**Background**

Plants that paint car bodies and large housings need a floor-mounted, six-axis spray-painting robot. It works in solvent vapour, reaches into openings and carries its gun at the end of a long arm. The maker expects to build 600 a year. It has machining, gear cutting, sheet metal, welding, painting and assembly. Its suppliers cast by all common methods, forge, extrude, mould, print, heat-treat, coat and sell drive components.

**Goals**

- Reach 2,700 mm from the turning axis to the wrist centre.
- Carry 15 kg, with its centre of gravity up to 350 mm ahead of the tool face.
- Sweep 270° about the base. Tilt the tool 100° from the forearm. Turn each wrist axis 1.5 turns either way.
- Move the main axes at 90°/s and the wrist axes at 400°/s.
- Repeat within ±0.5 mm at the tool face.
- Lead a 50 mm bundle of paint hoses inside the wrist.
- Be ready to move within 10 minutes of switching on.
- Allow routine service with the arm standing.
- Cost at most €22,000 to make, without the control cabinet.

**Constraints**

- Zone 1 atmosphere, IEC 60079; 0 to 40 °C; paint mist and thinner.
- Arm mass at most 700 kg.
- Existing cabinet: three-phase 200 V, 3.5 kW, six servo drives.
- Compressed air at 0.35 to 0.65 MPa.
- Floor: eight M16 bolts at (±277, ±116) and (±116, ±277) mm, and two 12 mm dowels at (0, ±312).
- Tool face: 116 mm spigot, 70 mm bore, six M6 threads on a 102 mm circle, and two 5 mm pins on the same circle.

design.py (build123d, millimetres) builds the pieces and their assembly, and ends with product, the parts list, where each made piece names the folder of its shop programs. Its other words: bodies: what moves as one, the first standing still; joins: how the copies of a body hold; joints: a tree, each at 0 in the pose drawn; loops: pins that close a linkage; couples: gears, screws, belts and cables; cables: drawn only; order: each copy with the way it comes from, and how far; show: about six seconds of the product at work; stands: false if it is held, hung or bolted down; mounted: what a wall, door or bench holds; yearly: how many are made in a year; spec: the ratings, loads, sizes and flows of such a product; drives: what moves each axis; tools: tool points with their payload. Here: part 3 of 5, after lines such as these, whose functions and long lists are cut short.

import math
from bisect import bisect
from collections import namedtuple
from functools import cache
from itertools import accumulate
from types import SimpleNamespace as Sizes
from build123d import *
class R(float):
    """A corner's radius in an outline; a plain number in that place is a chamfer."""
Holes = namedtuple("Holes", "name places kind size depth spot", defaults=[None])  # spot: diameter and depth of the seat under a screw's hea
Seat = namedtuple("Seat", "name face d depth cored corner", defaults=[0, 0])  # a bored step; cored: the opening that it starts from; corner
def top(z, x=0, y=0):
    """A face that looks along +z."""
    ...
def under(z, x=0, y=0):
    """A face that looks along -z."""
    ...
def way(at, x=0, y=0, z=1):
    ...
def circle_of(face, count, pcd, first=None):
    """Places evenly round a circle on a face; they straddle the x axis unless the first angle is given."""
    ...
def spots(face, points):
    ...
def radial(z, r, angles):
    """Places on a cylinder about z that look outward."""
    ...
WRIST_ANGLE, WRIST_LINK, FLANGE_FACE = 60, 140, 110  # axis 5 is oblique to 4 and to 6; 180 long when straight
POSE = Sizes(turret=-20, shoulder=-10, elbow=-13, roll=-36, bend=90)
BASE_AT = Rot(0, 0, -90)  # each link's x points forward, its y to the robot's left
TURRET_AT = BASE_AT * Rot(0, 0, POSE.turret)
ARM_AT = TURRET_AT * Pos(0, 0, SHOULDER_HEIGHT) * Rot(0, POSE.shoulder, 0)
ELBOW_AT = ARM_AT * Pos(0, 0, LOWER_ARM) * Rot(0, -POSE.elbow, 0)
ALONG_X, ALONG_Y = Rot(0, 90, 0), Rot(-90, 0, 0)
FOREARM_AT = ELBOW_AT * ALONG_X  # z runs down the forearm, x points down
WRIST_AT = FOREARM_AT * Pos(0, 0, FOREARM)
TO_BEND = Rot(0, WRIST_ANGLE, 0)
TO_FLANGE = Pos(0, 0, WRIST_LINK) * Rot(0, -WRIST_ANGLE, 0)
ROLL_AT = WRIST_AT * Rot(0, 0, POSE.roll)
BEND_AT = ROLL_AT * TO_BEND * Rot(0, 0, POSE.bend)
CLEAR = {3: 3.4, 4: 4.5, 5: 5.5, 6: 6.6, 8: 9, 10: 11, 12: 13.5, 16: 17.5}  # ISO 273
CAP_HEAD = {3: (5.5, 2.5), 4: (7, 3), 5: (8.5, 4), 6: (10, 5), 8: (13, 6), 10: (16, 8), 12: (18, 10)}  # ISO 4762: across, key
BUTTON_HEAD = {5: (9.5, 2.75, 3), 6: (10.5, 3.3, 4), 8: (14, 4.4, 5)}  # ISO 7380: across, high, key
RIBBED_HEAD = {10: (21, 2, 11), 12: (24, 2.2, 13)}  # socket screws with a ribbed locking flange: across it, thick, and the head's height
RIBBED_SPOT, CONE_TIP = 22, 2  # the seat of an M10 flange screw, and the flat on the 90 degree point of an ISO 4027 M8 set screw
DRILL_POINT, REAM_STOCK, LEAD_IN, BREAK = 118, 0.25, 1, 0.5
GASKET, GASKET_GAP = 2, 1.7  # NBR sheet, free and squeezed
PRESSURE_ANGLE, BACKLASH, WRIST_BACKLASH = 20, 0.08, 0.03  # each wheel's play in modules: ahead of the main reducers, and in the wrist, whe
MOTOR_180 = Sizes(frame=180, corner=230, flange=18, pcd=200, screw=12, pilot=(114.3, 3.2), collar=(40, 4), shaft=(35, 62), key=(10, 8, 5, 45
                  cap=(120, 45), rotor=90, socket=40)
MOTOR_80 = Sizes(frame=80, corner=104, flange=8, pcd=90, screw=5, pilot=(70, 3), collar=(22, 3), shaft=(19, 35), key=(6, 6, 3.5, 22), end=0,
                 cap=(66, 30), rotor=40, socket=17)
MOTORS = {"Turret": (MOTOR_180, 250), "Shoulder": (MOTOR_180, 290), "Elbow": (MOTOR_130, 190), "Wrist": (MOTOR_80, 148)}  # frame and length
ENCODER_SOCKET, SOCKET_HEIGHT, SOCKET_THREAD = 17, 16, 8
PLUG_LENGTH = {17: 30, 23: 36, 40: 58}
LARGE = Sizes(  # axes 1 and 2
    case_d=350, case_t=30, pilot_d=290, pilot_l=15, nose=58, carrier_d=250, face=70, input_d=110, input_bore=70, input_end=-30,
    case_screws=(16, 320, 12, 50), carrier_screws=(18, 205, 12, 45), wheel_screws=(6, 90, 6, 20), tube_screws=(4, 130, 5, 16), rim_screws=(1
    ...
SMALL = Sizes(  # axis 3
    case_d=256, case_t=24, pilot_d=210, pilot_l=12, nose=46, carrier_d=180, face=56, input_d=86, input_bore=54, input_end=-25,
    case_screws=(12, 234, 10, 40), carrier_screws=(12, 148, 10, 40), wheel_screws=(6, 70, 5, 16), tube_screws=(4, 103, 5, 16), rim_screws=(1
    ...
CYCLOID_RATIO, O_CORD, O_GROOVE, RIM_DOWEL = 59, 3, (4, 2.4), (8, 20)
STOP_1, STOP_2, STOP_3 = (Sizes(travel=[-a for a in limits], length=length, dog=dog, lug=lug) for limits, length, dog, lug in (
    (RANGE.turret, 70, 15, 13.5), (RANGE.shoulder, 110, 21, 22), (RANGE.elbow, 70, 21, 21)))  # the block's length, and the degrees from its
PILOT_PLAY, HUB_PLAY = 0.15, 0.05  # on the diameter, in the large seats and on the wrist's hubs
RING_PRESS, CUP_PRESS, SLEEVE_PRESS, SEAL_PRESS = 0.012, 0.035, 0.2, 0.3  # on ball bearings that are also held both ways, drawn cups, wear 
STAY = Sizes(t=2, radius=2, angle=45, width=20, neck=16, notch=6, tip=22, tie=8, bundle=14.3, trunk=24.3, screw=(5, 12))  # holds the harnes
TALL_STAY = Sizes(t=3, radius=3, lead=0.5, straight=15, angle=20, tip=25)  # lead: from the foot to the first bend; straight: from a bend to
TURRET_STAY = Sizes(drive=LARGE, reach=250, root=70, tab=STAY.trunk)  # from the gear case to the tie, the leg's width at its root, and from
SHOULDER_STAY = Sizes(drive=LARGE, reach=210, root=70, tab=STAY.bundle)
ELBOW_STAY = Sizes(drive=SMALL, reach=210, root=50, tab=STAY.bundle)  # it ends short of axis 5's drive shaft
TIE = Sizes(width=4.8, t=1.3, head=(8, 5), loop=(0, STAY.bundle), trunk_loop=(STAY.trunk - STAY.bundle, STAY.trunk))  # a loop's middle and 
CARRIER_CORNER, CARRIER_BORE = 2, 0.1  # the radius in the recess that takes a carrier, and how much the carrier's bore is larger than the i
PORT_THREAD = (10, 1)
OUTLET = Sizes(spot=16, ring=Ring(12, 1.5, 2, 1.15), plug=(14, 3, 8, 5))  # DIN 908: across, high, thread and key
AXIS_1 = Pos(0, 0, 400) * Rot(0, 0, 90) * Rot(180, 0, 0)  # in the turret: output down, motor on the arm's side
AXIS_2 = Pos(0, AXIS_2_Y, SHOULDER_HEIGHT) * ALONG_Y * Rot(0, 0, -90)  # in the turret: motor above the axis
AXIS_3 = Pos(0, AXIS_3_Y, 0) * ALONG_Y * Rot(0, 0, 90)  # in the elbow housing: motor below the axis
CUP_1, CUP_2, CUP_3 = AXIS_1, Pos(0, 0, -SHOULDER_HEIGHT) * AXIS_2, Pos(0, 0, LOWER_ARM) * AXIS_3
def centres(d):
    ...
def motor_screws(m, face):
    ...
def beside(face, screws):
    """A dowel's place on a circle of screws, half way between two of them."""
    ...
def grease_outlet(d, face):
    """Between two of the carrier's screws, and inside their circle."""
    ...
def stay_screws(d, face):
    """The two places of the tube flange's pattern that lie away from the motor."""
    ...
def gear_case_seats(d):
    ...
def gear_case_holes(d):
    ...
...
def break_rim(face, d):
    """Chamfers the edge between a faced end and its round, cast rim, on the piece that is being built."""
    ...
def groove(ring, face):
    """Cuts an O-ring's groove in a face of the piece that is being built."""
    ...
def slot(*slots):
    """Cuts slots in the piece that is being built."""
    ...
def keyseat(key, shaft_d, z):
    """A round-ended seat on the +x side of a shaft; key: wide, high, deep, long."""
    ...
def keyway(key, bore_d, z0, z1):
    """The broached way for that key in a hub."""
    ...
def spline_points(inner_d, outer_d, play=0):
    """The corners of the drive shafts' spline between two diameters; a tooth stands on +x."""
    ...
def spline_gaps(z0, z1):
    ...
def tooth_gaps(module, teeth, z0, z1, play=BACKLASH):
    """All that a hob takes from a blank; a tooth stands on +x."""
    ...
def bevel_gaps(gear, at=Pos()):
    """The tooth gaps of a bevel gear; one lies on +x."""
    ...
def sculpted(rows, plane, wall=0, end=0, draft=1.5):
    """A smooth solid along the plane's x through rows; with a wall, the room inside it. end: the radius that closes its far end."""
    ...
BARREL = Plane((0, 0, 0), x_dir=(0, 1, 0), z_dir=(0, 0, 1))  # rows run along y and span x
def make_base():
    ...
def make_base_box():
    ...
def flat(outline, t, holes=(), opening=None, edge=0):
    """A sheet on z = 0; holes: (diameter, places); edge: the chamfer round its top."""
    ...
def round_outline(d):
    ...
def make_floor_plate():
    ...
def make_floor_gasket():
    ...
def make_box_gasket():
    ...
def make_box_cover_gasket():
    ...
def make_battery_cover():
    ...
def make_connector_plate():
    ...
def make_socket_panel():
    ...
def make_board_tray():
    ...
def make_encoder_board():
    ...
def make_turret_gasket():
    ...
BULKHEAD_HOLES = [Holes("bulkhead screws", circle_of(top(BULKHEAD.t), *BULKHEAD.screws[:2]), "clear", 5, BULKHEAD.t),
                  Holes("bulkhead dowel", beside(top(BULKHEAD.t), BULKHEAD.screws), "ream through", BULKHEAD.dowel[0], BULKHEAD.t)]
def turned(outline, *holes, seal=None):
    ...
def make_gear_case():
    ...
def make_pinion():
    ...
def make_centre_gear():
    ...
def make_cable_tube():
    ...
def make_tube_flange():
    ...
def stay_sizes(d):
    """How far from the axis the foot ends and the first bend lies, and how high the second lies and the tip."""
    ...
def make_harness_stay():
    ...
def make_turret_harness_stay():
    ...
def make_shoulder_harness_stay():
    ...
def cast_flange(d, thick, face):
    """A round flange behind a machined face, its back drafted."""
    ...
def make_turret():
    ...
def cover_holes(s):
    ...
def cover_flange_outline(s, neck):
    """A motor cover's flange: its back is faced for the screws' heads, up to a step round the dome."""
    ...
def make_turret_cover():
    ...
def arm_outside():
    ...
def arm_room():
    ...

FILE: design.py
def make_lower_arm():
    with BuildPart() as p:
        add(arm_outside())
        add(arm_room(), mode=Mode.SUBTRACT)
        bore(*ARM_SEATS)
        drill(*ARM_HOLES, CLIP_HOLE)
        slot(*ARM_SLOTS, *ARM_DOWEL_SLOTS)
    return p.part


# ================================================================== elbow housing and forearm
SIDE_FACE = AXIS_3 * top(SMALL.rim)


@cache
def elbow_outside():
    with BuildPart() as p:
        add(sculpted(ELBOW_ROWS, Plane.XY))
        add(sculpted(BARREL_ROWS, BARREL))
        add([cast_flange(REAR_COVER.d, 26, REAR_FACE), cast_flange(FRONT_D, 36, FRONT_FACE), cast_flange(SMALL.rim_d, 33, SIDE_FACE)])
        add([pad(ELBOW_PAD), pad(NAME_PAD)])
    return p.part


@cache
def elbow_room():
    with BuildPart() as p:
        add(sculpted(ELBOW_ROWS, Plane.XY, ELBOW_WALL))
        add(sculpted(BARREL_ROWS, BARREL, ELBOW_WALL))
        add(disc(FRONT_D, -BULKHEAD.ledge, 0, BULKHEAD_FACE), mode=Mode.SUBTRACT)
        add([disc(MOTOR_PLATE.opening, -40, 1, REAR_FACE), disc(FRONT_OPENING, -50, 1, FRONT_FACE), disc(ELBOW_SEATS[0].cored + 4, -45, 1, SIDE_FACE)])
        add([slab(*HATCH.opening, -ELBOW_PAD.sunk - 10, 1, ELBOW_PAD.face), pad_room(NAME_PAD, ELBOW_WALL, ELBOW_WALL)])
    return p.part


def make_elbow_housing():
    with BuildPart() as p:
        add(elbow_outside())
        add(elbow_room(), mode=Mode.SUBTRACT)
        bore(*ELBOW_SEATS)
        drill(*ELBOW_HOLES)
        slot(ELBOW_SLOT)
    return p.part


def rear_dome(wall=0):
    s = REAR_COVER
    start = -4 if wall else 5
    return spun([(0, start), (s.neck - wall + 0.3 * bool(wall), start), (s.neck - 8 - wall, 110, R(400 - wall)), (s.tail - wall, s.length - wall, R(s.end - wall)), (0, s.length - wall)])


def make_rear_cover():
    with BuildPart() as p:
        add(rear_dome())
        revolve(sketch(cover_flange_outline(REAR_COVER, REAR_COVER.neck)), Axis.Z)
        add(rear_dome(REAR_COVER.wall), mode=Mode.SUBTRACT)
        drill(*cover_holes(REAR_COVER))
    return p.part


@cache
def forearm_room():
    with BuildPart() as p:
        revolve(sketch(FOREARM_ROOM), Axis.Z)
        add([slab(*HOSE_PLATE.opening, -40, 1, HOSE_PLATE.face), pad_room(HOSE_PAD, HOSE_PAD_WALL, HOSE_PAD_LAND)])
    return p.part


def make_forearm():
    with BuildPart() as p:
        revolve(sketch(FOREARM_OUTSIDE), Axis.Z)
        add(pad(HOSE_PAD))
        add(forearm_room(), mode=Mode.SUBTRACT)
        bore(*FOREARM_SEATS)
        drill(*FOREARM_HOLES)
        slot(FOREARM_SLOT)
    return p.part


def make_shaft_tube():
    with BuildPart() as p:
        with BuildSketch():
            Circle((SHAFT_TUBE[0] - SHAFT_PLAY) / 2)
            Circle(SHAFT_TUBE[0] / 2 - SHAFT_TUBE[1], mode=Mode.SUBTRACT)
        extrude(amount=TUBE_LENGTH)
    return p.part


def coupling_spline():
    """What the broach cuts; its root runs clear of the bore."""
    return spline_points(SPLINE.hub[0] - 0.4, SPLINE.hub[1])


def make_shaft_coupling():
    with BuildPart() as p:
        revolve(sketch(COUPLING_OUTLINE), Axis.Z)
        with BuildSketch():
            Polygon(*coupling_spline(), align=None)
        extrude(amount=COUPLING.spline + COUPLING.runout, mode=Mode.SUBTRACT)
    return p.part


def make_coupling_lid():
    return flat(round_outline(COUPLING_LID[0]), COUPLING_LID[1])


# ================================================================== wrist
FLIP = Rot(180, 0, 0)


def make_wrist_housing():
    with BuildPart() as p:
        revolve(sketch(WRIST_HOUSING), Axis.Z)
        bore(*HOUSING_LOBES)
        drill(*HOUSING_HOLES, HOUSING_PORT, HOUSING_ZERO)
    return p.part


def make_wrist_neck():
    with BuildPart() as p:
        revolve(sketch(WRIST_NECK), Axis.Z)
        bore(*NECK_SEATS)
        groove(NECK_RING, top(HOUSING_REAR))
        drill(*NECK_HOLES)
    return p.part


def wrist_pinion(axis):
    with BuildPart() as p:
        revolve(sketch(wrist_pinion_outline(axis)), Axis.Z)
        add(tooth_gaps(WRIST_MODULE, WRIST_TEETH[0], *pinion_teeth(axis), WRIST_BACKLASH), mode=Mode.SUBTRACT)
        add(spline_gaps(*TAIL.spline), mode=Mode.SUBTRACT)
        drill(spring_pin_hole(axis))
    return p.part


def make_roll_pinion():
    return wrist_pinion("roll")


def make_bend_pinion():
    return wrist_pinion("bend")


def make_flange_pinion():
    return wrist_pinion("flange")


def make_scissors_gear():
    with BuildPart() as p:
        revolve(sketch(scissors_outline()), Axis.Z)
        with BuildSketch():
            Circle(SCISSORS.bore)
            Rectangle(2 * SCISSORS.bore, SCISSORS.lug, align=(Align.MIN, Align.CENTER), mode=Mode.SUBTRACT)
        extrude(amount=-C_SPRING.width, mode=Mode.SUBTRACT)
        add(tooth_gaps(WRIST_MODULE, WRIST_TEETH[0], 0, SCISSORS.width, WRIST_BACKLASH), mode=Mode.SUBTRACT)
    return p.part


def make_scissors_spring():
    s, (start, sweep) = C_SPRING, spring_arc()
    with BuildPart() as p:
        with BuildSketch(Plane.XZ.rotated((0, 0, start))):
            with Locations((s.r + s.t / 2, 0)):
                Rectangle(s.t, s.width)
        revolve(axis=Axis.Z, revolution_arc=sweep)
        add(disc(s.hole, -1, s.t + 1, radial(0, s.r, [SCISSORS.pin_angle])[0]), mode=Mode.SUBTRACT)
    return p.part


def ring_gear(axis):
    with BuildPart() as p:
        revolve(sketch(ring_gear_outline(axis)), Axis.Z)
        add(tooth_gaps(WRIST_MODULE, WRIST_TEETH[1], 0, RING_WIDTH, WRIST_BACKLASH), mode=Mode.SUBTRACT)
        add([Rot(0, 0, a) * keyway(RING_KEY, RING_BORE[axis], 0, RING_WIDTH) for a in KEY_ANGLES], mode=Mode.SUBTRACT)
    return p.part


def make_bend_ring_gear():
    return ring_gear("bend")


def make_flange_ring_gear():
    return ring_gear("flange")


def make_roll_hub():
    with BuildPart() as p:
        revolve(sketch(ROLL_HUB), Axis.Z)
        add(tooth_gaps(WRIST_MODULE, WRIST_TEETH[1], RING_Z["roll"], RING_Z["roll"] + RING_WIDTH, WRIST_BACKLASH), mode=Mode.SUBTRACT)
        slot(dowel_slot(ROLL_SCREWS_Z))
    return p.part


def hollow_shaft(outline, gear, axis):
    with BuildPart() as p:
        revolve(sketch(outline), Axis.Z)
        add(bevel_gaps(gear), mode=Mode.SUBTRACT)
        add([Rot(0, 0, a) * keyseat(RING_KEY, RING_BORE[axis], RING_Z[axis] + RING_WIDTH / 2) for a in KEY_ANGLES], mode=Mode.SUBTRACT)
    return p.part


def make_bend_shaft():
    return hollow_shaft(BEND_SHAFT, BEND_BEVEL, "bend")


def make_flange_shaft():
    return hollow_shaft(FLANGE_SHAFT, FLANGE_BEVEL, "flange")


def make_bend_hub():
    with BuildPart() as p:
        revolve(sketch(BEND_HUB), Axis.Z)
        add(bevel_gaps(BEND_BEVEL, FLIP), mode=Mode.SUBTRACT)
        slot(dowel_slot(BEND_SCREWS_Z))
    return p.part


def make_bevel_idler():
    with BuildPart() as p:
        revolve(sketch(IDLER), Axis.Z)
        add(bevel_gaps(FLANGE_BEVEL, FLIP) + bevel_gaps(FLANGE_BEVEL, top(WRIST_LINK)), mode=Mode.SUBTRACT)
    return p.part


def make_flange_gear():
    with BuildPart() as p:
        revolve(sketch(FLANGE_GEAR), Axis.Z)
        add(bevel_gaps(FLANGE_BEVEL, FLIP), mode=Mode.SUBTRACT)
        drill(*FLANGE_GEAR_HOLES)
    return p.part


def knuckle(outline, ball_r, ball_z, mouth, mouth_at):
    """A skirt that ends in a ball about ball_z, and a mouth on the next axis: both outlines run from their axis outward."""
    r, z = outline[-1][:2]
    away = Rot(0, 0, 180 * (way(mouth_at).X > 0))
    with BuildPart() as ball:
        with BuildSketch(Plane.XZ):
            with BuildLine():
                Polyline((0, ball_z + ball_r), *outline)
                ThreePointArc((r, z), (ball_r * math.sqrt(0.5), ball_z + ball_r * math.sqrt(0.5)), (0, ball_z + ball_r))
            make_face()
        revolve(axis=Axis.Z)
    with BuildPart() as p:
        add(away * ball.part)
        split(bisect_by=Plane(mouth_at * top(mouth[0][1] - 4)), keep=Keep.BOTTOM)
        add(spun(mouth, mouth_at))
    return p.part


def on_ball(r, ball_r, ball_z=0):
    return r, ball_z - math.sqrt(ball_r ** 2 - r ** 2)


@cache
def roll_body_outside():
    return knuckle([(0, ROLL_SKIRT), (BODY_R, ROLL_SKIRT), on_ball(BODY_R - 1, KNUCKLE_R)], KNUCKLE_R, 0, [(0, BEND_MOUTH), (BODY_R, BEND_MOUTH), (BODY_R - 4, 14), (0, 14)], TO_BEND)


@cache
def roll_body_room():
    return knuckle([(0, ROLL_SKIRT - 1), (69.5, ROLL_SKIRT - 1), on_ball(69.5, 84)], 84, 0, [(0, BEND_MOUTH + 1), (ROLLER_L.cored / 2, BEND_MOUTH + 1), (ROLLER_L.cored / 2, 38), (0, 38)], TO_BEND)


def make_roll_body():
    with BuildPart() as p:
        add(roll_body_outside())
        break_rim(under(ROLL_SKIRT), 2 * BODY_R)
        break_rim(TO_BEND * top(BEND_MOUTH), ROLLER_L.retainer)
        add(roll_body_room(), mode=Mode.SUBTRACT)
        bore(*ROLL_BODY_SEATS)
        drill(*ROLL_BODY_HOLES, ROLL_PORT, ROLL_PEG, *ROLL_ZEROS)
    return p.part


@cache
def bend_body_outside():
    return knuckle([(0, BEND_SKIRT), (BODY_R, BEND_SKIRT), (BODY_R, BEND_HUB_FRONT - 3), on_ball(BEND_BALL_R - 0.5, BEND_BALL_R, WRIST_LINK)], BEND_BALL_R, WRIST_LINK,
                   [(0, FLANGE_MOUTH), (ROLLER_S.retainer / 2, FLANGE_MOUTH), (BEND_BALL_R - 2, 8), (0, 8)], TO_FLANGE)


@cache
def bend_body_room():
    return knuckle([(0, BEND_SKIRT - 1), (60, BEND_SKIRT - 1), (60, 102), on_ball(57, 66, WRIST_LINK)], 66, WRIST_LINK, [(0, FLANGE_MOUTH + 1), (ROLLER_S.cored / 2, FLANGE_MOUTH + 1), (ROLLER_S.cored / 2, 30), (0, 30)], TO_FLANGE)


def make_bend_body():
    with BuildPart() as p:
        add(bend_body_outside())
        break_rim(under(BEND_SKIRT), 2 * BODY_R)
        break_rim(TO_FLANGE * top(FLANGE_MOUTH), ROLLER_S.retainer)
        add(bend_body_room(), mode=Mode.SUBTRACT)
        bore(*BEND_BODY_SEATS)
        drill(*BEND_BODY_HOLES, BEND_PORT, BEND_PEG, *BEND_ZEROS)
    return p.part


def make_retainer():
    return turned(retainer_outline(ROLLER_L), *retainer_holes(ROLLER_L), seal=retainer_seal(ROLLER_L))


def make_flange_retainer():
    return turned(retainer_outline(ROLLER_S), *retainer_holes(ROLLER_S), seal=retainer_seal(ROLLER_S))


def ring_nut(ring):
    with BuildPart() as p:
        revolve(sketch(ring_nut_outline(ring)), Axis.Z)
        slot(*ring_nut_slots(ring))
    return p.part


def make_ring_nut():
    return ring_nut(ROLLER_L)


def make_flange_ring_nut():
    return ring_nut(ROLLER_S)


def shim(shaft_d):
    return flat(round_outline(shaft_d + 2 * SHIM.land), SHIM.t, opening=round_outline(shaft_d + SHIM.play))


def make_shim_110():
    return shim(BEND_BEARING[0])


def make_shim_100():
    return shim(ROLLER_S.bore)


def make_shim_80():
    return shim(FLANGE_BEARING[0])


LINER_LEGS = [FLIP, TO_BEND]  # z runs from the knuckle's middle out along each leg

def make_knuckle_liner():
    s = LINER
    straight, floor = s.bend * math.tan(math.radians(WRIST_ANGLE / 2)), s.d / 2 - s.ring.depth
    near, far = s.seal - s.ring.width / 2, s.seal + s.ring.width / 2
    leg = [(SLEEVE.bore / 2, straight), (s.d / 2, straight), (s.d / 2, near), (floor, near), (floor, far), (s.d / 2, far), (s.d / 2, s.leg, LEAD_IN), (SLEEVE.bore / 2, s.leg, R(2))]
    crown = s.bend - math.hypot(s.bend, straight) + (s.d + SLEEVE.bore) / 4
    with BuildPart() as p:
        with BuildSketch(Plane.XY.offset(-straight)):
            Circle(s.d / 2)
            Circle(SLEEVE.bore / 2, mode=Mode.SUBTRACT)
        revolve(axis=Axis((s.bend, 0, -straight), (0, 1, 0)), revolution_arc=WRIST_ANGLE)
        add([spun(leg, at) for at in LINER_LEGS])
        add(disc(s.boss[0], crown, s.boss[1], OUTWARD))
        bore(Seat("peg", OUTWARD * top(s.boss[1]), *s.hole))
    return p.part


def make_tool_flange():
    return turned(TOOL_FLANGE_OUTLINE, *TOOL_FLANGE_HOLES, FLANGE_DOWEL, FLANGE_ZERO)


def make_hose_sleeve():
    return turned(HOSE_SLEEVE)


def make_sleeve_flange():
    return turned(SLEEVE_FLANGE, *SLEEVE_HOLES)


def make_weight_adapter():
    return turned(ADAPTER_OUTLINE, *ADAPTER_HOLES)


def make_weight_rod():
    return turned([(0, 0), (ROD[0] / 2, 0), (ROD[0] / 2, ROD[1]), (0, ROD[1])], *ROD_HOLES)


def make_test_weight():
    with BuildPart() as p:
        with BuildSketch():
            Rectangle(WEIGHT[0], WEIGHT[0])
        extrude(amount=WEIGHT[1])
        drill(*WEIGHT_HOLES)
    return p.part


# ================================================================== bought: fasteners, seals and bearings
def hexagon(across, z0, z1):
    with BuildPart() as p:
        with BuildSketch(Plane.XY.offset(z0)):
            RegularPolygon(across / 2, 6, major_radius=False)
        extrude(amount=z1 - z0)
    return p.part


@cache
def screw(name):
    """An ISO 4762 cap screw, ribbed flange screw, ISO 4026 or ISO 4027 set screw, ISO 7380 button screw or ISO 7045 pan screw, by its name."""
    standard, size = name.split(" M")
    d, length = map(int, size.split("x"))
    shank = [(0, -length), (d / 2, -length, min(0.6, 0.12 * d))]
    if standard == "ISO4762":
        (across, key), low, high = CAP_HEAD[d], 0, d
        head = [(across / 2, 0), (across / 2, high, d / 10), (0, high)]
    elif standard == "RIBBED":
        (across, key), (flange, thick, high), low = CAP_HEAD[d], RIBBED_HEAD[d], 0
        head = [(flange / 2, 0), (flange / 2, thick), (across / 2, thick), (across / 2, high, d / 10), (0, high)]
    elif standard == "ISO4026":
        key, low, high, head = d / 2, -length / 2, 0, [(d / 2, 0), (0, 0)]
    elif standard == "ISO4027":
        key, low, high, head = d / 2, -length / 2, 0, [(d / 2, 0, BREAK), (0, 0)]
        shank = [(0, -length), (CONE_TIP / 2, -length), (d / 2, (d - CONE_TIP) / 2 - length)]
    else:
        (across, high, key), low = BUTTON_HEAD[d] if standard == "ISO7380" else (5.6, 2.4, 2), 0
        head = [(across / 2, 0), (across / 2, 0.15 * high), (0.42 * across, 0.55 * high), (0.66 * key, high), (0, high)]
    with BuildPart() as p:
        revolve(sketch([*shank, (d / 2, low), *head]), Axis.Z)
        add(hexagon(key, low + 0.45 * (high - low), high), mode=Mode.SUBTRACT)
    return p.part


def pin(d, length, end=None):
    end = end or d / 10
    return turned([(0, 0), (d / 2, 0, end), (d / 2, length, end), (0, length)])


def pull_dowel(d, length):
    """ISO 8735: the thread that it is drawn by is at its outer end."""
    with BuildPart() as p:
        add(pin(d, length))
        add(disc(0.55 * d, length - d, length), mode=Mode.SUBTRACT)
    return p.part


def spring_pin(d, length):
    """ISO 8752: slotted, so that it follows a hole that has been hardened."""
    s = SPRING_PIN
    with BuildPart() as p:
        add(ring(d + s.press, d - 2 * s.wall, length))
        Box(s.slit, d, 2 * length, align=(Align.CENTER, Align.MIN, Align.CENTER), mode=Mode.SUBTRACT)
    return p.part


def stud(d, length):
    return turned([(0, 0), (d / 2, 0), (d / 2, -length, 0.6), (0, -length)])


def ring(d, bore_d, t):
    return turned([(bore_d / 2, 0), (d / 2, 0), (d / 2, t), (bore_d / 2, t)])


def o_ring(bore_d, cord=O_CORD):
    with BuildPart() as p:
        Torus((bore_d + cord) / 2, cord / 2)
    return p.part


def nut(d, across, high):
    with BuildPart() as p:
        add(hexagon(across, 0, high))
        add(disc(d, 0, high), mode=Mode.SUBTRACT)
    return p.part


def standoff():
    across, high, deep = STANDOFF
    return turned([(0, 0), (across / 2, 0), (across / 2, high), (1.5, high), (1.5, high - deep), (0, high - deep)])


def earth_lug():
    s = EARTH_LUG
    with BuildPart() as p:
        add(flat(round_outline(s.d), s.t, [(5.3, [(0, 0)])]))
        with Locations((-s.d / 2 + 1, 0, 0)):
            Box(s.reach - s.d / 2 + 1, 5, s.t, align=(Align.MAX, Align.CENTER, Align.MIN))
        add(disc(5, -s.reach, -s.reach / 2, Pos(0, 0, 2.6) * ALONG_X))
    return p.part


def cable_tie(offset, r, t):
    """Drawn tight round the harness and the neck of its stay, which is t thick."""
    with BuildPart() as p:
        with BuildSketch():
            with Locations((offset, r + TIE.head[1] / 2)):
                Rectangle(*TIE.head)
            for more, mode in ((TIE.t, Mode.ADD), (0, Mode.SUBTRACT)):
                Rectangle(STAY.bundle + t + more, STAY.neck + 2 * more, align=(Align.MAX, Align.CENTER), mode=mode)
                with Locations((offset, 0)):
                    Circle(r + more, mode=mode)
        extrude(amount=TIE.width / 2, both=True)
    return p.part


def harness_clip():
    s = ARM_CLIP
    with BuildPart() as p:
        with BuildSketch(Plane.XZ):
            with Locations((s.tail, 0)):
                Rectangle(s.offset + s.tail, s.t, align=(Align.MAX, Align.MIN))
            with Locations((-s.offset, s.rise)):
                Circle(STAY.bundle + s.t)
                Circle(STAY.bundle, mode=Mode.SUBTRACT)
        extrude(amount=s.width / 2, both=True)
        drill(Holes("screw", [top(s.t)], "clear", s.screw[0], s.t))
    return p.part


def grommet():
    s, r, t = GROMMET, MOTOR_PLATE.cable_hole / 2, MOTOR_PLATE.t
    with BuildPart() as p:
        revolve(sketch([(s.bore / 2, -2, LEAD_IN), (s.flange / 2, -2, LEAD_IN), (s.flange / 2, 0), (r, 0), (r, t), (r + 0.8, t), (r - 1, t + 3), (s.bore / 2, t + 3, LEAD_IN)]), Axis.Z)
        Box(s.slit, s.flange, 4 * t, align=(Align.CENTER, Align.MIN, Align.CENTER), mode=Mode.SUBTRACT)
    return p.part


def x_ring(land, cord):
    r, h, waist = land / 2 - 0.06 * cord, cord / 2, 0.15 * cord
    return turned([(r, -h), (r + h, waist - h), (r + 2 * h, -h), (r + 2 * h - waist, 0), (r + 2 * h, h), (r + h, h - waist), (r, h), (r + waist, 0)])


def lip_seal(shaft, d, t, dust_lip=False):
    r, out = shaft / 2, (d + SEAL_PRESS) / 2
    back = [(r, 0.6), (r, 0)] if dust_lip else [(r + 1.5, 0)]
    return turned([*back, (out, 0), (out, t), (out - 2, t), (out - 2, 2), (r + 3.5, 2), (r + 3, 0.8 * t), (r + 0.6, 0.8 * t), (r - 0.2, 0.65 * t), (r + 1.5, 2)])


def wrist_seal(shaft):
    """A pressed case with two lips, one to each side, that are bent out onto the track."""
    s = WRIST_SEAL
    lip, out, mid = shaft / 2 - s.nip, (shaft + s.press) / 2 + s.wall, s.t / 2
    half = [(lip + 1.6, 0), (lip, 2), (lip + 0.4, 2.4), (lip + 2, s.skin), (out - s.skin, s.skin), (out - s.skin, mid), (out, mid)]
    return turned([(r, mid + z) for r, z in half] + [(r, mid - z) for r, z in half[:0:-1]])


def wear_sleeve(d):
    """The joint seal's track, pressed warm on the gear case's ring down to its shoulder; it still grips when the aluminium shrinks in the cold."""
    bore_r, r, foot = (d.case_d - SLEEVE_PRESS) / 2, d.track_d / 2, d.skirt - 2
    return turned([(bore_r, foot, BREAK), (r, foot), (r, -LEAD_IN, 1.5), (bore_r, -LEAD_IN)])


def inner_ring(bore_d, d, t):
    r, mid = bore_d / 2, (bore_d + d) / 4
    return turned([(r, 0, 0.3), (mid - 0.5, 0), (mid - 0.5, t / 2 - 2), (mid + 1.5, t / 2), (mid - 0.5, t / 2 + 2), (mid - 0.5, t), (r, t, 0.3)])


def outer_ring(bore_d, d, t):
    r, mid = d / 2, (bore_d + d) / 4
    return turned([(mid + 0.5, 0), (r, 0, 0.3), (r, t, 0.3), (mid + 0.5, t), (mid + 0.5, t / 2 + 1.05), (mid + 1.55, t / 2), (mid + 0.5, t / 2 - 1.05)])


def retaining_ring(d, inside=False):
    """A spiral retaining ring for a shaft or a bore."""
    groove, land = (d + CLIP[1], d - 2 * CLIP[2]) if inside else (d - CLIP[1], d + 2 * CLIP[2])
    with BuildPart() as p:
        revolve(sketch([(groove / 2, 0.02), (land / 2, 0.02), (land / 2, CLIP[0] - 0.02), (groove / 2, CLIP[0] - 0.02)]), Axis.Z, 352)
    return p.part


def buffer(d, stop):
    size = d.buffer_screw[0]
    with BuildPart() as p:
        add(slab(*d.buffer, 2, 0, stop.length))
        drill(Holes("screws", spots(top(stop.length), d.buffer_holes), "clear", size, stop.length, (CAP_HEAD[size][0] + 1, stop.length - buffer_seat(d))))
    return p.part


def vent_plug():
    (across, high, length, key), r = OUTLET.plug, PORT_THREAD[0] / 2
    with BuildPart() as p:
        revolve(sketch([(0, -length), (r, -length, BREAK), (r, 0), (across / 2, 0), (across / 2, high, BREAK), (0, high)]), Axis.Z)
        add(hexagon(key, high - key, high), mode=Mode.SUBTRACT)
    return p.part


def spacer():
    s, d = SPACER, TRAY.screw[0]
    with BuildPart() as p:
        add(hexagon(s.across, 0, s.length))
        add(stud(d, s.stud))
        drill(Holes("thread", [top(s.length)], "tap", d, s.thread))
    return p.part


def fitting(d, length, across, high, bore_d=0, nose=None):
    """A hexagon fitting whose thread points to -z."""
    with BuildPart() as p:
        add(hexagon(across, 0, min(high, 0.4 * across)))
        revolve(sketch([(0, -length), (d / 2, -length, BREAK), (d / 2, 0.1), ((nose or 0.9 * across) / 2, 0.1), ((nose or 0.9 * across) / 2, high, LEAD_IN), (0, high)]), Axis.Z)
        if bore_d:
            add(disc(bore_d, -length, high), mode=Mode.SUBTRACT)
    return p.part


def panel_part(name):
    _, d, _, across, high = PANEL[name]
    nose = d if name in INNER_SOCKETS else 0.8 * across if name in GLANDS else across - 4
    with BuildPart() as p:
        if name in INNER_SOCKETS:
            revolve(sketch([(0, -PANEL_STUB), (across / 2, -PANEL_STUB, 2), (across / 2, -BOX_LID.t), (d / 2, -BOX_LID.t), (d / 2, high, LEAD_IN), (0, high)]), Axis.Z)
        else:
            add(fitting(d, PANEL_STUB, across * 0.86, high, {"Air inlet": AIR_BORE, "Master valve": VALVE_BORE, "Cable gland": GLAND_BORE}.get(name, 0), nose))
        if name in GLANDS:
            add([disc(GLANDS[name][4], *ends) for ends in ((-PANEL_STUB, 0), (GLAND_PLUG, high))], mode=Mode.SUBTRACT)  # its plug shuts it until the cabinet's cable goes in
        if "socket" in name:
            add(disc(nose - 5, high - 12, high), mode=Mode.SUBTRACT)
            with Locations((0, nose / 2 - 3, high - 6)):
                Box(3, 4, 12)  # the key that clocks its plug
        if name == "Pressure switch":
            add(disc(d / 2, -PANEL_STUB, 0), mode=Mode.SUBTRACT)  # its port
        if name == "Master valve":
            add(disc(PILOT_PORT.d, nose / 2 - 2, PILOT_PORT.reach, top(PILOT_PORT.z) * ALONG_Y, PILOT_PORT.bore))  # takes the pilot tube from the air unit
    return p.part


def battery():
    s = BATTERY
    with BuildPart() as p:
        add(slab(s.w, s.h, 4, 0, s.t))
        add(slab(*s.ear[:2], 3, 0, s.ear[2]))
        drill(Holes("ears", spots(top(s.ear[2]), s.screws), "clear", 3, s.ear[2]))
    return p.part


def blanking_plug():
    (d, across), t = HOSE_PLATE.plug, HOSE_PLATE.t
    return turned([(0, -3), (d / 2 - 1, -3), (d / 2 + 0.8, 0), (d / 2, 0), (d / 2, t), (across / 2, t), (across / 2, t + 2, LEAD_IN), (0, t + 2)])


# ================================================================== bought: motors and reducers
def motor_sockets(m, length):
    """Place and thread of the power socket and of the encoder socket."""
    return [(Pos(0, m.frame / 2, m.cap[1] + m.socket / 2 + 6 - length) * ALONG_Y, m.socket), (Pos(0, m.cap[0] / 2, m.cap[1] / 2 - length) * ALONG_Y, ENCODER_SOCKET)]


def rotor_outline(m, length, play=0):
    journal, end = m.collar[0] / 2 + play, m.cap[1] + 10 - length
    return [(journal, m.collar[1]), (journal, -m.flange + play), (m.rotor / 2 + play, -m.flange + play), (m.rotor / 2 + play, end + 30 - play), (journal, end + 30 - play), (journal, end - play), (0, end - play)]


def motor_stator(m, length):
    with BuildPart() as p:
        with BuildSketch():
            Rectangle(m.frame, m.frame)
            Circle(m.corner / 2, mode=Mode.INTERSECT)
        extrude(amount=-m.flange)
        with BuildSketch(Plane.XY.offset(-m.flange)):
            Rectangle(m.frame, m.frame)
            across = m.pcd - CAP_HEAD[m.screw][0] - 4
            Rectangle(across, across, rotation=45, mode=Mode.INTERSECT)
        extrude(amount=m.cap[1] + m.flange - length)
        revolve(sketch([(0, -length), (m.cap[0] / 2, -length, R(5)), (m.cap[0] / 2, m.cap[1] - length), (0, m.cap[1] - length)]), Axis.Z)
        add(disc(m.pilot[0], 0, m.pilot[1]))
        add([disc(d, -6, SOCKET_HEIGHT, at) for at, d in motor_sockets(m, length)])
        revolve(sketch([(0, m.collar[1]), *rotor_outline(m, length, 0.05)]), Axis.Z, mode=Mode.SUBTRACT)
        drill(Holes("flange", motor_screws(m, top(0)), "clear", m.screw, m.flange))
    return p.part


def motor_key_z(m):
    return m.shaft[1] - 3 - m.key[3] / 2


def motor_rotor(m, length):
    r, end = m.shaft[0] / 2, m.shaft[1]
    with BuildPart() as p:
        revolve(sketch([(0, end), (r, end, BREAK), (r, m.collar[1]), *rotor_outline(m, length)]), Axis.Z)
        add(keyseat(m.key, m.shaft[0], motor_key_z(m)), mode=Mode.SUBTRACT)
        if m.end:
            drill(Holes("end", [top(end)], "tap", m.end, 2.5 * m.end))
    return p.part


def plug(d):
    """A keyed round plug with its coupling nut."""
    r = d / 2
    return turned([(r, -SOCKET_THREAD), (r + 2.5, -SOCKET_THREAD, BREAK), (r + 2.5, 6, BREAK), (r, 6), (r, PLUG_LENGTH[d] - SOCKET_THREAD, 3), (0, PLUG_LENGTH[d] - SOCKET_THREAD), (0, 0), (r, 0)])


def race(r, z0, z1, play=0):
    return [(r + play, z0 - play), (r + 5 + play, z0 - play), (r + 5 + play, z1 + play), (r + play, z1 + play)]


def pilot_groove_z(d):
    return -d.pilot_l / 2


def reducer_case(d):
    r, inner, z, (wide, deep) = (d.pilot_d - PILOT_PLAY) / 2, (d.carrier_d - PILOT_PLAY) / 2, pilot_groove_z(d), O_GROOVE
    outline = [(inner + 0.05, -d.pilot_l), (r, -d.pilot_l, LEAD_IN), (r, z - wide / 2), (r - deep, z - wide / 2), (r - deep, z + wide / 2), (r, z + wide / 2), (r, 0), (d.case_d / 2, 0, BREAK),
               (d.case_d / 2, d.case_t, LEAD_IN), (r, d.case_t), (r, d.nose, LEAD_IN), (inner + 0.05, d.nose), *reversed(race(inner, 4, d.nose - 14, 0.05))]
    return turned(outline, Holes("case", circle_of(top(d.case_t), *d.case_screws[:2]), "clear", d.case_screws[2], d.case_t))


def carrier_holes(d):
    return [Holes("link", circle_of(top(d.face), *d.carrier_screws[:2]), "tap", d.carrier_screws[2], 24), Holes("tube", circle_of(top(d.face), *d.tube_screws[:2]), "tap", d.tube_screws[2], 13),
            Holes("dowel", beside(top(d.face), d.carrier_screws), "ream", d.dowel[0], d.dowel[1] / 2)]


def reducer_carrier(d):
    r, inner, low, port = (d.carrier_d - PILOT_PLAY) / 2, d.input_d / 2, 2 - d.pilot_l, grease_outlet(d, top(d.face))
    outline = [(inner + CARRIER_BORE / 2, low), (r, low), *race(r, 4, d.nose - 14), (r, d.face, CARRIER_CORNER), (inner + CARRIER_BORE / 2, d.face), *reversed(race(inner, 0, d.nose - 14, CARRIER_BORE / 2))]
    return turned(outline, *carrier_holes(d), Holes("grease port", port, "clear", 6, d.face - low), seal=(OUTLET.ring, port[0]))


def input_holes(d):
    return [Holes("wheel", circle_of(under(d.input_end), *d.wheel_screws[:2]), "tap", d.wheel_screws[2], 13)]


def reducer_input(d):
    r, inner = d.input_d / 2, d.input_bore / 2
    return turned([(inner, d.input_end), (r, d.input_end, BREAK), *race(r, 0, d.nose - 14), (r, d.face - 4), (inner, d.face - 4)], *input_holes(d))


PLANET_BACK = -PLANET.length
PLANET_CASE_HOLES = [Holes("face", circle_of(top(0), *PLANET.screws[:2]), "tap", PLANET.screws[2], 8), Holes("motor", motor_screws(MOTOR_80, under(PLANET_BACK)), "tap", MOTOR_80.screw, 12)]


def planet_output_outline(play=0):
    return [(PLANET.collar[0] / 2 + play, PLANET.pilot[1]), (PLANET.collar[0] / 2 + play, -18 + play), (28 + play, -18 + play), (28 + play, -34 - play)]


def planet_input_outline(play=0):
    return [(8 + play, -35), (8 + play, -39 + play), (22 + play, -39 + play), (22 + play, -50 - play), (16 + play, -50 - play), (16 + play, PLANET_BACK + 6)]


def planet_case():
    with BuildPart() as p:
        with BuildSketch(Plane.XY.offset(PLANET_BACK)):
            Rectangle(MOTOR_80.frame, MOTOR_80.frame)
            Circle(MOTOR_80.corner / 2, mode=Mode.INTERSECT)
        extrude(amount=PLANET.adapter)
        add([disc(PLANET.d, PLANET_BACK + PLANET.adapter, 0), disc(PLANET.pilot[0], 0, PLANET.pilot[1])])
        pilot = MOTOR_80.pilot[0] / 2
        revolve(sketch([(0, PLANET.pilot[1]), *planet_output_outline(0.05), (8.05, -34.05), *planet_input_outline(0.05)[1:], (pilot, PLANET_BACK + 6), (pilot, PLANET_BACK), (0, PLANET_BACK)]), Axis.Z, mode=Mode.SUBTRACT)
        drill(*PLANET_CASE_HOLES)
    return p.part


def planet_output():
    r, end, collar = SPLINE.tip / 2, PLANET.shaft, PLANET.collar
    with BuildPart() as p:
        revolve(sketch([(0, end), (r, end, 2), (r, collar[1]), (collar[0] / 2, collar[1]), *planet_output_outline()[1:], (0, -34)]), Axis.Z)
        add(spline_gaps(collar[1] + 1, end), mode=Mode.SUBTRACT)
    return p.part


def planet_input():
    r, floor = MOTOR_80.shaft[0] / 2, PLANET_BACK + MOTOR_80.shaft[1] + 1
    with BuildPart() as p:
        revolve(sketch([(0, -35), *planet_input_outline(), (r, PLANET_BACK + 6), (r, floor), (0, floor)]), Axis.Z)
        add(keyway(MOTOR_80.key, 2 * r, PLANET_BACK, floor), mode=Mode.SUBTRACT)
    return p.part


# ================================================================== where things stand
DRIVE_AT = {1: TURRET_AT * AXIS_1, 2: TURRET_AT * AXIS_2, 3: ELBOW_AT * AXIS_3}  # on the motor's side
CUP_AT = {1: BASE_AT * CUP_1, 2: ARM_AT * CUP_2, 3: ARM_AT * CUP_3}  # on the carrier's side
DRIVE = {1: LARGE, 2: LARGE, 3: SMALL}
STOPS = {1: STOP_1, 2: STOP_2, 3: STOP_3}
MOTOR_SIDE, CARRIER_SIDE = {1: "turret", 2: "turret", 3: "upper arm"}, {1: "base", 2: "lower arm", 3: "lower arm"}
MOTOR_OF = {1: "Turret", 2: "Shoulder", 3: "Elbow", 4: "Wrist", 5: "Wrist", 6: "Wrist"}
BUFFER_OF = {1: "Buffer", 2: "Shoulder buffer", 3: "Elbow buffer"}
WRIST_AXIS = {4: "roll", 5: "bend", 6: "flange"}
BIG, WRIST = (1, 2), (4, 5, 6)

BEND_SHAFT_TURN, FLANGE_SHAFT_TURN = (POSE.roll + 180 / gear.teeth for gear in (BEND_BEVEL, FLANGE_BEVEL))  # a tooth in its mate's gap
RING_TURN = {"roll": POSE.roll, "bend": BEND_SHAFT_TURN, "flange": FLANGE_SHAFT_TURN}
RING_AT = {axis: WRIST_AT * Rot(0, 0, turn) for axis, turn in RING_TURN.items()}
LASH = math.degrees(2 * WRIST_BACKLASH / WRIST_TEETH[0])  # from the middle of its play a pinion lies so far one way, and its scissors gear the other
PINION_TURN = {axis: Rot(0, 0, 180 / WRIST_TEETH[0] + LASH - (RING_TURN[axis] - a) * WRIST_TEETH[1] / WRIST_TEETH[0]) for axis, a in SHAFT_ANGLE.items()}
PINION_AT = {axis: WRIST_AT * SHAFT_PLACES[axis] * PINION_TURN[axis] for axis in SHAFT_ANGLE}
SCISSORS_AT = [at * top(RING_Z[axis]) * Rot(0, 0, -2 * LASH) for axis, at in PINION_AT.items()]
SHAFT_AT = {axis: FOREARM_AT * SHAFT_PLACES[axis] * PINION_TURN[axis] for axis in SHAFT_ANGLE}
PLANET_AT = {n: FOREARM_AT * SHAFT_PLACES[axis] * top(PLATE_Z) for n, axis in WRIST_AXIS.items()}
MOTOR_AT = {n: DRIVE_AT[n] * top(d.back, centres(d)) for n, d in DRIVE.items()} | {n: at * top(PLANET_BACK) for n, at in PLANET_AT.items()}
DRIVE_PINION_AT = {n: DRIVE_AT[n] * Pos(centres(d), 0, 0) for n, d in DRIVE.items()}
WHEEL_AT = {n: DRIVE_AT[n] * Rot(0, 0, 180 / d.teeth[1] * (1 - d.teeth[0] % 2)) for n, d in DRIVE.items()}
SOCKETS = {n: [MOTOR_AT[n] * at * top(SOCKET_HEIGHT) for at, _ in motor_sockets(*MOTORS[name])] for n, name in MOTOR_OF.items()}
INLET_AT = {n: DRIVE_AT[n] * gear_case_holes(d)[-1].places[0] for n, d in DRIVE.items()}
OUTLET_AT = {n: grease_outlet(d, CUP_AT[n] * top(d.face))[0] for n, d in DRIVE.items()}  # on the carrier's face

GAP = top(GASKET_GAP)
FLOOR_AT = BASE_AT * under(FLOOR_PLATE.recess)
BOX_AT = BASE_AT * BOX_FACE * GAP
BATTERY_COVER_AT, CONNECTOR_AT = (BOX_AT * lid * GAP for lid in BOX_LIDS)
SPACERS_AT = [BOX_AT * at for at in BOX_HOLES[3].places]
TRAY_AT, SOCKET_PANEL_AT = (BOX_AT * foot * top(SPACER.length) * Rot(0, 0, turn) for foot, turn in zip(TRAY_FEET, (180, 0)))
BOARD_AT, BATTERY_AT = (TRAY_AT * top(TRAY.t + STANDOFF[1], *s.at) for s in (BOARD, BATTERY))
PANEL_AT = {name: (SOCKET_PANEL_AT if name in INNER_SOCKETS else CONNECTOR_AT) * top(BOX_LID.t, *at) for name, (at, *_) in PANEL.items()}
EARTH_AT, LUG_AT = CONNECTOR_AT * top(BOX_LID.t, *EARTH_STUD), CONNECTOR_AT * under(0, *EARTH_STUD) * Rot(0, 0, -90)
LIFTING_AT = [TURRET_AT * p for p in LIFTING_HOLES.places]
TURRET_COVER_AT, REAR_COVER_AT = TURRET_AT * COVER_FACE * GAP, ELBOW_AT * REAR_FACE * GAP
CAP_AT, ARM_COVER_AT, BRACKET_AT = ARM_AT * SHOULDER_CAP.face * GAP, ARM_AT * ARM_COVER.face * GAP, ARM_AT * HOSE_BRACKET.face
PLATE_AT, BULKHEAD_AT, HOSE_PLATE_AT = FOREARM_AT * top(PLATE_Z), ELBOW_AT * BULKHEAD_FACE * GAP, FOREARM_AT * HOSE_PLATE.face
NOZZLE_AT, HATCH_AT, HAND_HOLE_AT = PLATE_AT * top(MOTOR_PLATE.t), ELBOW_AT * ELBOW_PAD.face * GAP, BASE_AT * HAND_HOLE.face * GAP
SEAT_AT = {4: WRIST_AT * top(NOSE), 5: ROLL_AT * TO_BEND * top(BEND_FACE), 6: BEND_AT * TO_FLANGE * top(FLANGE_SEAT)}  # where the retainers bear on the roller rings
ADAPTER_AT = FLANGE_AT * top(FLANGE_FACE)
ROD_AT = ADAPTER_AT * top(ADAPTER.t)
WEIGHT_AT = ROD_AT * top(ROD[1]) * Rot(0, 0, 14)

THIN_100 = [RING_AT["bend"] * top(RING_Z["roll"] + SHIM.t), BEND_AT * top(IDLER_COLLAR[0] - SLIM), BEND_AT * top(IDLER_COLLAR[1])]
THIN_80 = [WRIST_AT * top(-54), WRIST_AT * top(NECK_BEARING + SHIM.t)]
SHAFT_BEARINGS = [BULKHEAD_AT * at * top(BULKHEAD.seal) for at in SHAFT_PLACES.values()]
PINION_BEARINGS = [WRIST_AT * at * top(BEARING_FLOOR) for at in SHAFT_PLACES.values()]
LINER_AT = [at * knuckle_at for at, knuckle_at in zip((ROLL_AT, BEND_AT), KNUCKLES)]

# The harness is held on both sides of each joint. Between the holds its cables lie loose, and twist over their whole run along the axis.
# The turret's first stay centres the whole trunk on axis 1, before the cables of axes 1 and 2 leave it.
TUBE_ENDS = {n: CUP_AT[n] * top(d.face + d.tube_flange[1]) for n, d in DRIVE.items()}
Stay = namedtuple("Stay", "drive at body tab reach")
STAYS = {"Harness stay-1": Stay(1, BOX_AT * BOX_STAY, "base", STAY.bundle, stay_sizes(LARGE)[3] - STAY.tie)} | {
    f"{MOTOR_OF[n]} harness stay-1": Stay(n, DRIVE_AT[n] * under(s.drive.back), MOTOR_SIDE[n], s.tab, s.reach) for n, s in zip(DRIVE, (TURRET_STAY, SHOULDER_STAY, ELBOW_STAY))}
TIES_AT, CLIP_AT = [s.at * top(s.reach, STAY.bundle - s.tab) for s in STAYS.values()], ARM_AT * CLIP_FACE


def cap(size, length):
    return f"ISO4762 M{size}x{length}"


def ribbed(size, length):
    return f"RIBBED M{size}x{length}"


def heads(at, h):
    """Where the heads bear, in a row of counterbored holes."""
    return [at * p * top(-h.spot[1]) for p in h.places]


def sunk(places, depth):
    return [p * top(-depth) for p in places]


# Each set of screws or dowels: its standard, the body that carries it, and its places.
# Cap screws are of class 12.9, tightened as class 8.8 where they go into aluminium. The links' screws that bear on cast aluminium have flange heads: 160 MPa under an M10 at 40 kN.
FIXINGS = {}
for n, d in DRIVE.items():
    at, cup, m, side, other = DRIVE_AT[n], CUP_AT[n], d.motor, MOTOR_SIDE[n], CARRIER_SIDE[n]
    FIXINGS |= {
        f"case {n}": (cap(*d.case_screws[2:]), side, circle_of(at * top(d.case_t), *d.case_screws[:2])),
        f"rim {n}": (ribbed(*d.rim_screws[2:]), side, heads(at, gear_case_holes(d)[1])),
        f"motor {n}": (cap(m.screw, d.motor_screw), side, motor_screws(m, MOTOR_AT[n] * under(-m.flange))),
        f"carrier {n}": (ribbed(*d.carrier_screws[2:]), other, circle_of(cup * top(d.face + d.web), *d.carrier_screws[:2])),
        f"tube {n}": (cap(*d.tube_screws[2:]), other, circle_of(TUBE_ENDS[n], *d.tube_screws[:2])),
        f"buffer {n}": (cap(*d.buffer_screw), other, [p * top(buffer_seat(d)) for p in buffer_screws(d, cup, STOPS[n])]),
        f"wheel {n}": (cap(*d.wheel_screws[2:]), f"input {n}", [WHEEL_AT[n] * p for p in wheel_holes(d)[0].places]),
        f"pinion {n}": (f"ISO7380 M{m.end}x{20 if d is LARGE else 16}", f"rotor {n}", [DRIVE_PINION_AT[n] * top(d.gear_top + d.washer[1] + BONDED_SEAL[m.end][2])]),
        f"rim dowel {n}": ("ISO2338 %dx%d" % RIM_DOWEL, side, sunk(beside(at * under(d.rim), d.rim_screws), RIM_DOWEL[1] / 2)),
        f"carrier dowel {n}": ("ISO2338 %dx%d" % d.dowel, other, sunk(beside(cup * top(d.face), d.carrier_screws), d.dowel[1] / 2))}
FIXINGS |= {name: (cap(*STAY.screw), s.body, stay_screws(DRIVE[s.drive], s.at * (under(0) if s.body == "base" else top(TALL_STAY.t)))) for name, s in STAYS.items()}
FIXINGS |= {f"{body} grease": ("ISO4026 M6x8", body, sunk([at * port.places[0]], BREAK)) for body, at, port in (
    ("upper arm", WRIST_AT, HOUSING_PORT), ("roll body", ROLL_AT, ROLL_PORT), ("bend body", BEND_AT, BEND_PORT))}
for n, axis in WRIST_AXIS.items():
    roller = ROLLER_S if n == 6 else ROLLER_L
    FIXINGS |= {
        f"reducer {n}": (cap(*PLANET.screws[2:]), "upper arm", circle_of(PLANET_AT[n] * top(MOTOR_PLATE.t), *PLANET.screws[:2])),
        f"motor {n}": (cap(MOTOR_80.screw, 16), "upper arm", motor_screws(MOTOR_80, MOTOR_AT[n] * under(-MOTOR_80.flange))),
        f"spring pin {n}": ("ISO8752 %dx%d" % SCISSORS.pin, f"shaft {n}", sunk([PINION_AT[axis] * spring_pin_hole(axis).places[0]], SCISSORS.pin[1] - C_SPRING.t - BREAK)),
        f"retainer {n}": (cap(*roller.screws[2:]), {4: "upper arm", 5: "roll body", 6: "bend body"}[n], heads(SEAT_AT[n], retainer_holes(roller)[0]))}
for body, at, holes, peg, length in zip(("roll body", "bend body"), (ROLL_AT, BEND_AT), (ROLL_BODY_HOLES, BEND_BODY_HOLES), (ROLL_PEG, BEND_PEG), LINER.pegs):
    FIXINGS |= {body: ("ISO4027 M%dx%d" % SKIRT_SCREWS[1:], body, sunk([at * p for p in holes[0].places], BODY_R - VEE.tip_r - SKIRT_SCREWS[2])),
                f"{body} dowel": ("ISO8735 %dx%d" % SKIRT_DOWEL, body, sunk([at * p for p in holes[1].places], SKIRT_DOWEL[1] + BREAK)),
                f"{body} peg": (f"ISO8735 {SKIRT_DOWEL[0]}x{length}", body, sunk([at * peg.places[0]], length + BREAK))}
FIXINGS |= {
    "floor plate": ("ISO7380 M6x16", "base", circle_of(FLOOR_AT * GAP * top(FLOOR_PLATE.t), *FLOOR_PLATE.screws[:2])),
    "base hatch": ("ISO7380 M6x16", "base", spots(HAND_HOLE_AT * top(HATCH.t), HATCH.screws)),
    "base box": (ribbed(*BOX_SCREWS[1:]), "base", heads(BOX_AT, BOX_HOLES[0])),
    "board tray": (cap(*TRAY.screw), "base", spots(TRAY_AT * top(TRAY.t), TRAY.screws)),
    "socket panel": (cap(*TRAY.screw), "base", spots(SOCKET_PANEL_AT * top(BOX_LID.t), TRAY.screws)),
    "battery cover": ("ISO7380 M6x16", "base", spots(BATTERY_COVER_AT * top(BOX_LID.t), BOX_LID.screws)),
    "connector plate": ("ISO7380 M6x16", "base", spots(CONNECTOR_AT * top(BOX_LID.t), BOX_LID.screws)),
    "earth": (cap(5, 16), "base", [EARTH_AT * top(BONDED_SEAL[5][2])]),
    "board": ("ISO7045 M3x5", "base", spots(BOARD_AT * top(BOARD.t), BOARD.screws)),
    "battery": ("ISO7045 M3x5", "base", spots(BATTERY_AT * top(BATTERY.ear[2]), BATTERY.screws)),
    "lifting pad": ("ISO7380 M8x12", "turret", [at * top(BONDED_SEAL[8][2]) for at in LIFTING_AT]),
    "turret cover": (cap(*TURRET_COVER.screws[2:]), "turret", circle_of(TURRET_COVER_AT * top(TURRET_COVER.flange), *TURRET_COVER.screws[:2])),
    "shoulder cap": ("ISO7380 M6x16", "lower arm", circle_of(CAP_AT * top(SHOULDER_CAP.t), *SHOULDER_CAP.screws[:2])),
    "arm cover": ("ISO7380 M6x16", "lower arm", spots(ARM_COVER_AT * top(ARM_COVER.t), ARM_COVER.screws)),
    "hose bracket": ("ISO7380 M6x12", "lower arm", spots(BRACKET_AT * top(HOSE_BRACKET.t), HOSE_BRACKET.screws)),
    "harness clip": (cap(*ARM_CLIP.screw), "lower arm", [CLIP_AT * top(ARM_CLIP.t)]),
    "rear cover": (cap(*REAR_COVER.screws[2:]), "upper arm", circle_of(REAR_COVER_AT * top(REAR_COVER.flange), *REAR_COVER.screws[:2])),
    "elbow hatch": ("ISO7380 M6x16", "upper arm", spots(HATCH_AT * top(HATCH.t), HATCH.screws)),
    "motor plate": (cap(*MOTOR_PLATE.screws[2:]), "upper arm", circle_of(PLATE_AT * under(0), *MOTOR_PLATE.screws[:2])),
    "plate dowels": ("ISO2338 %dx%d" % MOTOR_PLATE.dowel, "upper arm", sunk(circle_of(ELBOW_AT * REAR_FACE, 2, MOTOR_PLATE.screws[1], 0), 10)),
    "bulkhead": (cap(*BULKHEAD.screws[2:]), "upper arm", [BULKHEAD_AT * p for p in BULKHEAD_HOLES[0].places]),
    "bulkhead dowels": ("ISO2338 %dx%d" % BULKHEAD.dowel, "upper arm", sunk([ELBOW_AT * p for p in ELBOW_HOLES[-2].places], ELBOW_HOLES[-2].depth)),
    "forearm": (ribbed(*ROOT_SCREWS[2:]), "upper arm", circle_of(FOREARM_AT * top(ELBOW_FRONT + ROOT_FLANGE), *ROOT_SCREWS[:2])),
    "forearm dowel": ("ISO2338 %dx%d" % RIM_DOWEL, "upper arm", sunk(beside(ELBOW_AT * FRONT_FACE, ROOT_SCREWS), RIM_DOWEL[1] / 2)),
    "hose plate": ("ISO7380 M5x10", "upper arm", spots(HOSE_PLATE_AT * top(HOSE_PLATE.t), HOSE_PLATE.screws)),
    "wrist": (cap(*WRIST_SCREWS[2:]), "upper arm", heads(WRIST_AT, NECK_HOLES[0])),
    "wrist dowel": ("ISO2338 6x20", "upper arm", sunk(beside(FOREARM_AT * top(FOREARM_END), WRIST_SCREWS), 10)),
    "neck": (cap(*HOUSING_SCREWS[2:]), "upper arm", circle_of(WRIST_AT * under(NECK_WALL), *HOUSING_SCREWS[:2])),
    "neck dowel": ("ISO2338 6x20", "upper arm", sunk([WRIST_AT * p for p in HOUSING_HOLES[2].places], 12)),
    "sleeve": (cap(*SLEEVE.screws[2:]), "upper arm", [WRIST_AT * p for p in SLEEVE_HOLES[0].places]),
    "tool flange": (cap(*TOOL_FLANGE.own[2:]), "flange", heads(FLANGE_AT, TOOL_FLANGE_HOLES[0])),
    "flange dowel": ("ISO2338 %dx%d" % TOOL_FLANGE.dowel, "flange", sunk([FLANGE_AT * FLANGE_GEAR_TURN * p for p in FLANGE_GEAR_HOLES[1].places], FLANGE_GEAR_HOLES[1].depth)),
    "adapter": (cap(6, 20), "flange", [ADAPTER_AT * p for p in ADAPTER_HOLES[0].places]),
    "rod": (cap(12, 30), "flange", [ADAPTER_AT * under(0)])}


def fixings(standard):
    """All copies of one screw or dowel."""
    kind, size = standard.split()
    dowel = {"ISO2338": pin, "ISO8735": pull_dowel, "ISO8752": spring_pin}.get(kind)
    shape = dowel(*map(int, size.split("x"))) if dowel else screw(standard)
    return [at * shape for name, _, places in FIXINGS.values() if name == standard for at in places]


def many(shape, places):
    return [at * shape for at in places]


if __name__ == "__main__":
    assembly = Compound(children=[
        BASE_AT * make_base(),  # Base-1
        FLOOR_AT * make_floor_gasket(),  # Floor gasket-1
        FLOOR_AT * GAP * make_floor_plate(),  # Floor plate-1
        BASE_AT * BOX_FACE * make_box_gasket(),  # Box gasket-1
        BOX_AT * make_base_box(),  # Base box-1
        *many(make_box_cover_gasket(), [BOX_AT * lid for lid in BOX_LIDS]),  # Box cover gasket
        BATTERY_COVER_AT * make_battery_cover(),  # Battery cover-1
        CONNECTOR_AT * make_connector_plate(),  # Connector plate-1
        *many(spacer(), SPACERS_AT),  # Spacer
        TRAY_AT * make_board_tray(),  # Board tray-1
        SOCKET_PANEL_AT * make_socket_panel(),  # Socket panel-1
        *many(standoff(), spots(TRAY_AT * top(TRAY.t), STANDOFFS)),  # Standoff
        BOARD_AT * make_encoder_board(),  # Encoder board-1
        BATTERY_AT * battery(),  # Battery-1
        PANEL_AT["Power socket"] * panel_part("Power socket"),  # Power socket-1
        PANEL_AT["Arm power socket"] * panel_part("Arm power socket"),  # Arm power socket-1
        PANEL_AT["Encoder socket"] * panel_part("Encoder socket"),  # Encoder socket-1
        PANEL_AT["Safe circuit socket"] * panel_part("Safe circuit socket"),  # Safe circuit socket-1
        PANEL_AT["Air inlet"] * panel_part("Air inlet"),  # Air inlet-1
        PANEL_AT["Master valve"] * panel_part("Master valve"),  # Master valve-1
        PANEL_AT["Pressure switch"] * panel_part("Pressure switch"),  # Pressure switch-1
        PANEL_AT["Cable gland"] * panel_part("Cable gland"),  # Cable gland-1
        PANEL_AT["Power gland"] * panel_part("Power gland"),  # Power gland-1
        PANEL_AT["Arm power gland"] * panel_part("Arm power gland"),  # Arm power gland-1
        PANEL_AT["Encoder gland"] * panel_part("Encoder gland"),  # Encoder gland-1
        *many(nut(*SOCKET_NUTS["Socket nut"]), [PANEL_AT["Power socket"], PANEL_AT["Arm power socket"]]),  # Socket nut
        PANEL_AT["Encoder socket"] * nut(*SOCKET_NUTS["Encoder socket nut"]),  # Encoder socket nut-1
        EARTH_AT * ring(*BONDED_SEAL[5]),  # Earth stud seal-1
        LUG_AT * earth_lug(),  # Earth lug-1
        LUG_AT * top(EARTH_LUG.t) * nut(5, 8, 4.7),  # Nut M5-1

        TURRET_AT * make_turret(),  # Turret-1
        TURRET_AT * COVER_FACE * make_turret_gasket(),  # Turret gasket-1
        TURRET_COVER_AT * make_turret_cover(),  # Turret cover-1
        *many(ring(*BONDED_SEAL[8]), LIFTING_AT + [DRIVE_PINION_AT[n] * top(LARGE.gear_top + LARGE.washer[1]) for n in BIG]),  # Bonded seal
        *many(make_gear_case(), [DRIVE_AT[n] for n in BIG]),  # Gear case
        *many(reducer_case(LARGE), [DRIVE_AT[n] for n in BIG]),  # Reducer case
        *many(reducer_carrier(LARGE), [CUP_AT[n] for n in BIG]),  # Reducer carrier
        *many(reducer_input(LARGE), [WHEEL_AT[n] for n in BIG]),  # Reducer input
        *many(make_centre_gear(), [WHEEL_AT[n] for n in BIG]),  # Centre gear
        *many(make_pinion(), [DRIVE_PINION_AT[n] for n in BIG]),  # Pinion
        *many(keyseat(MOTOR_180.key, MOTOR_180.shaft[0], motor_key_z(MOTOR_180)), [MOTOR_AT[n] for n in BIG]),  # Pinion key
        *many(ring(LARGE.washer[0], CLEAR[MOTOR_180.end], LARGE.washer[1]), [DRIVE_PINION_AT[n] * top(LARGE.gear_top) for n in BIG]),  # Pinion washer
        *many(o_ring(*LARGE.pinion_ring[:2]), [DRIVE_PINION_AT[n] * top(LARGE.gear_top - LARGE.pinion_ring.depth / 2) for n in BIG]),  # Pinion O-ring
        *many(lip_seal(LARGE.collar[0], *LARGE.pinion_seal), [DRIVE_AT[n] * gear_case_seats(LARGE)[2].face * FLIP for n in BIG]),  # Pinion seal
        *many(lip_seal(LARGE.tube[0], *LARGE.tube_seal), [DRIVE_AT[n] * top(LARGE.back) for n in BIG]),  # Tube seal
        *many(lip_seal(LARGE.track_d, *LARGE.lip_seal, dust_lip=True), [CUP_AT[n] * top(LARGE.skirt) for n in BIG]),  # Joint seal
        *many(wear_sleeve(LARGE), [DRIVE_AT[n] for n in BIG]),  # Wear sleeve
        *many(o_ring(LARGE.pilot_d - 5), [DRIVE_AT[n] * top(pilot_groove_z(LARGE)) for n in BIG]),  # Reducer O-ring
        *many(o_ring(LARGE.spigot_d + 5), [DRIVE_AT[n] * top(LARGE.rim + O_GROOVE[1] / 2) for n in BIG]),  # Rim O-ring
        *many(make_cable_tube(), [CUP_AT[n] for n in BIG]),  # Cable tube
        *many(make_tube_flange(), [CUP_AT[n] for n in BIG]),  # Tube flange
        *many(o_ring(*LARGE.tube_ring[:2]), [CUP_AT[n] * top(LARGE.face + LARGE.tube_ring.depth / 2) for n in BIG]),  # Tube O-ring
        STAYS["Harness stay-1"].at * make_harness_stay(),  # Harness stay-1
        STAYS["Turret harness stay-1"].at * make_turret_harness_stay(),  # Turret harness stay-1
        STAYS["Shoulder harness stay-1"].at * make_shoulder_harness_stay(),  # Shoulder harness stay-1
        TIES_AT[0] * cable_tie(*TIE.trunk_loop, STAY.t),  # Long cable tie-1
        TIES_AT[1] * cable_tie(*TIE.trunk_loop, TALL_STAY.t),  # Turret cable tie-1
        *many(cable_tie(*TIE.loop, TALL_STAY.t), TIES_AT[2:]),  # Cable tie
        *many(buffer(LARGE, STOP_1), buffer_places(LARGE, CUP_AT[1], STOP_1)),  # Buffer
        *many(buffer(LARGE, STOP_2), buffer_places(LARGE, CUP_AT[2], STOP_2)),  # Shoulder buffer
        MOTOR_AT[1] * motor_stator(*MOTORS["Turret"]),  # Turret motor-1
        MOTOR_AT[1] * motor_rotor(*MOTORS["Turret"]),  # Turret rotor-1
        MOTOR_AT[2] * motor_stator(*MOTORS["Shoulder"]),  # Shoulder motor-1
        MOTOR_AT[2] * motor_rotor(*MOTORS["Shoulder"]),  # Shoulder rotor-1
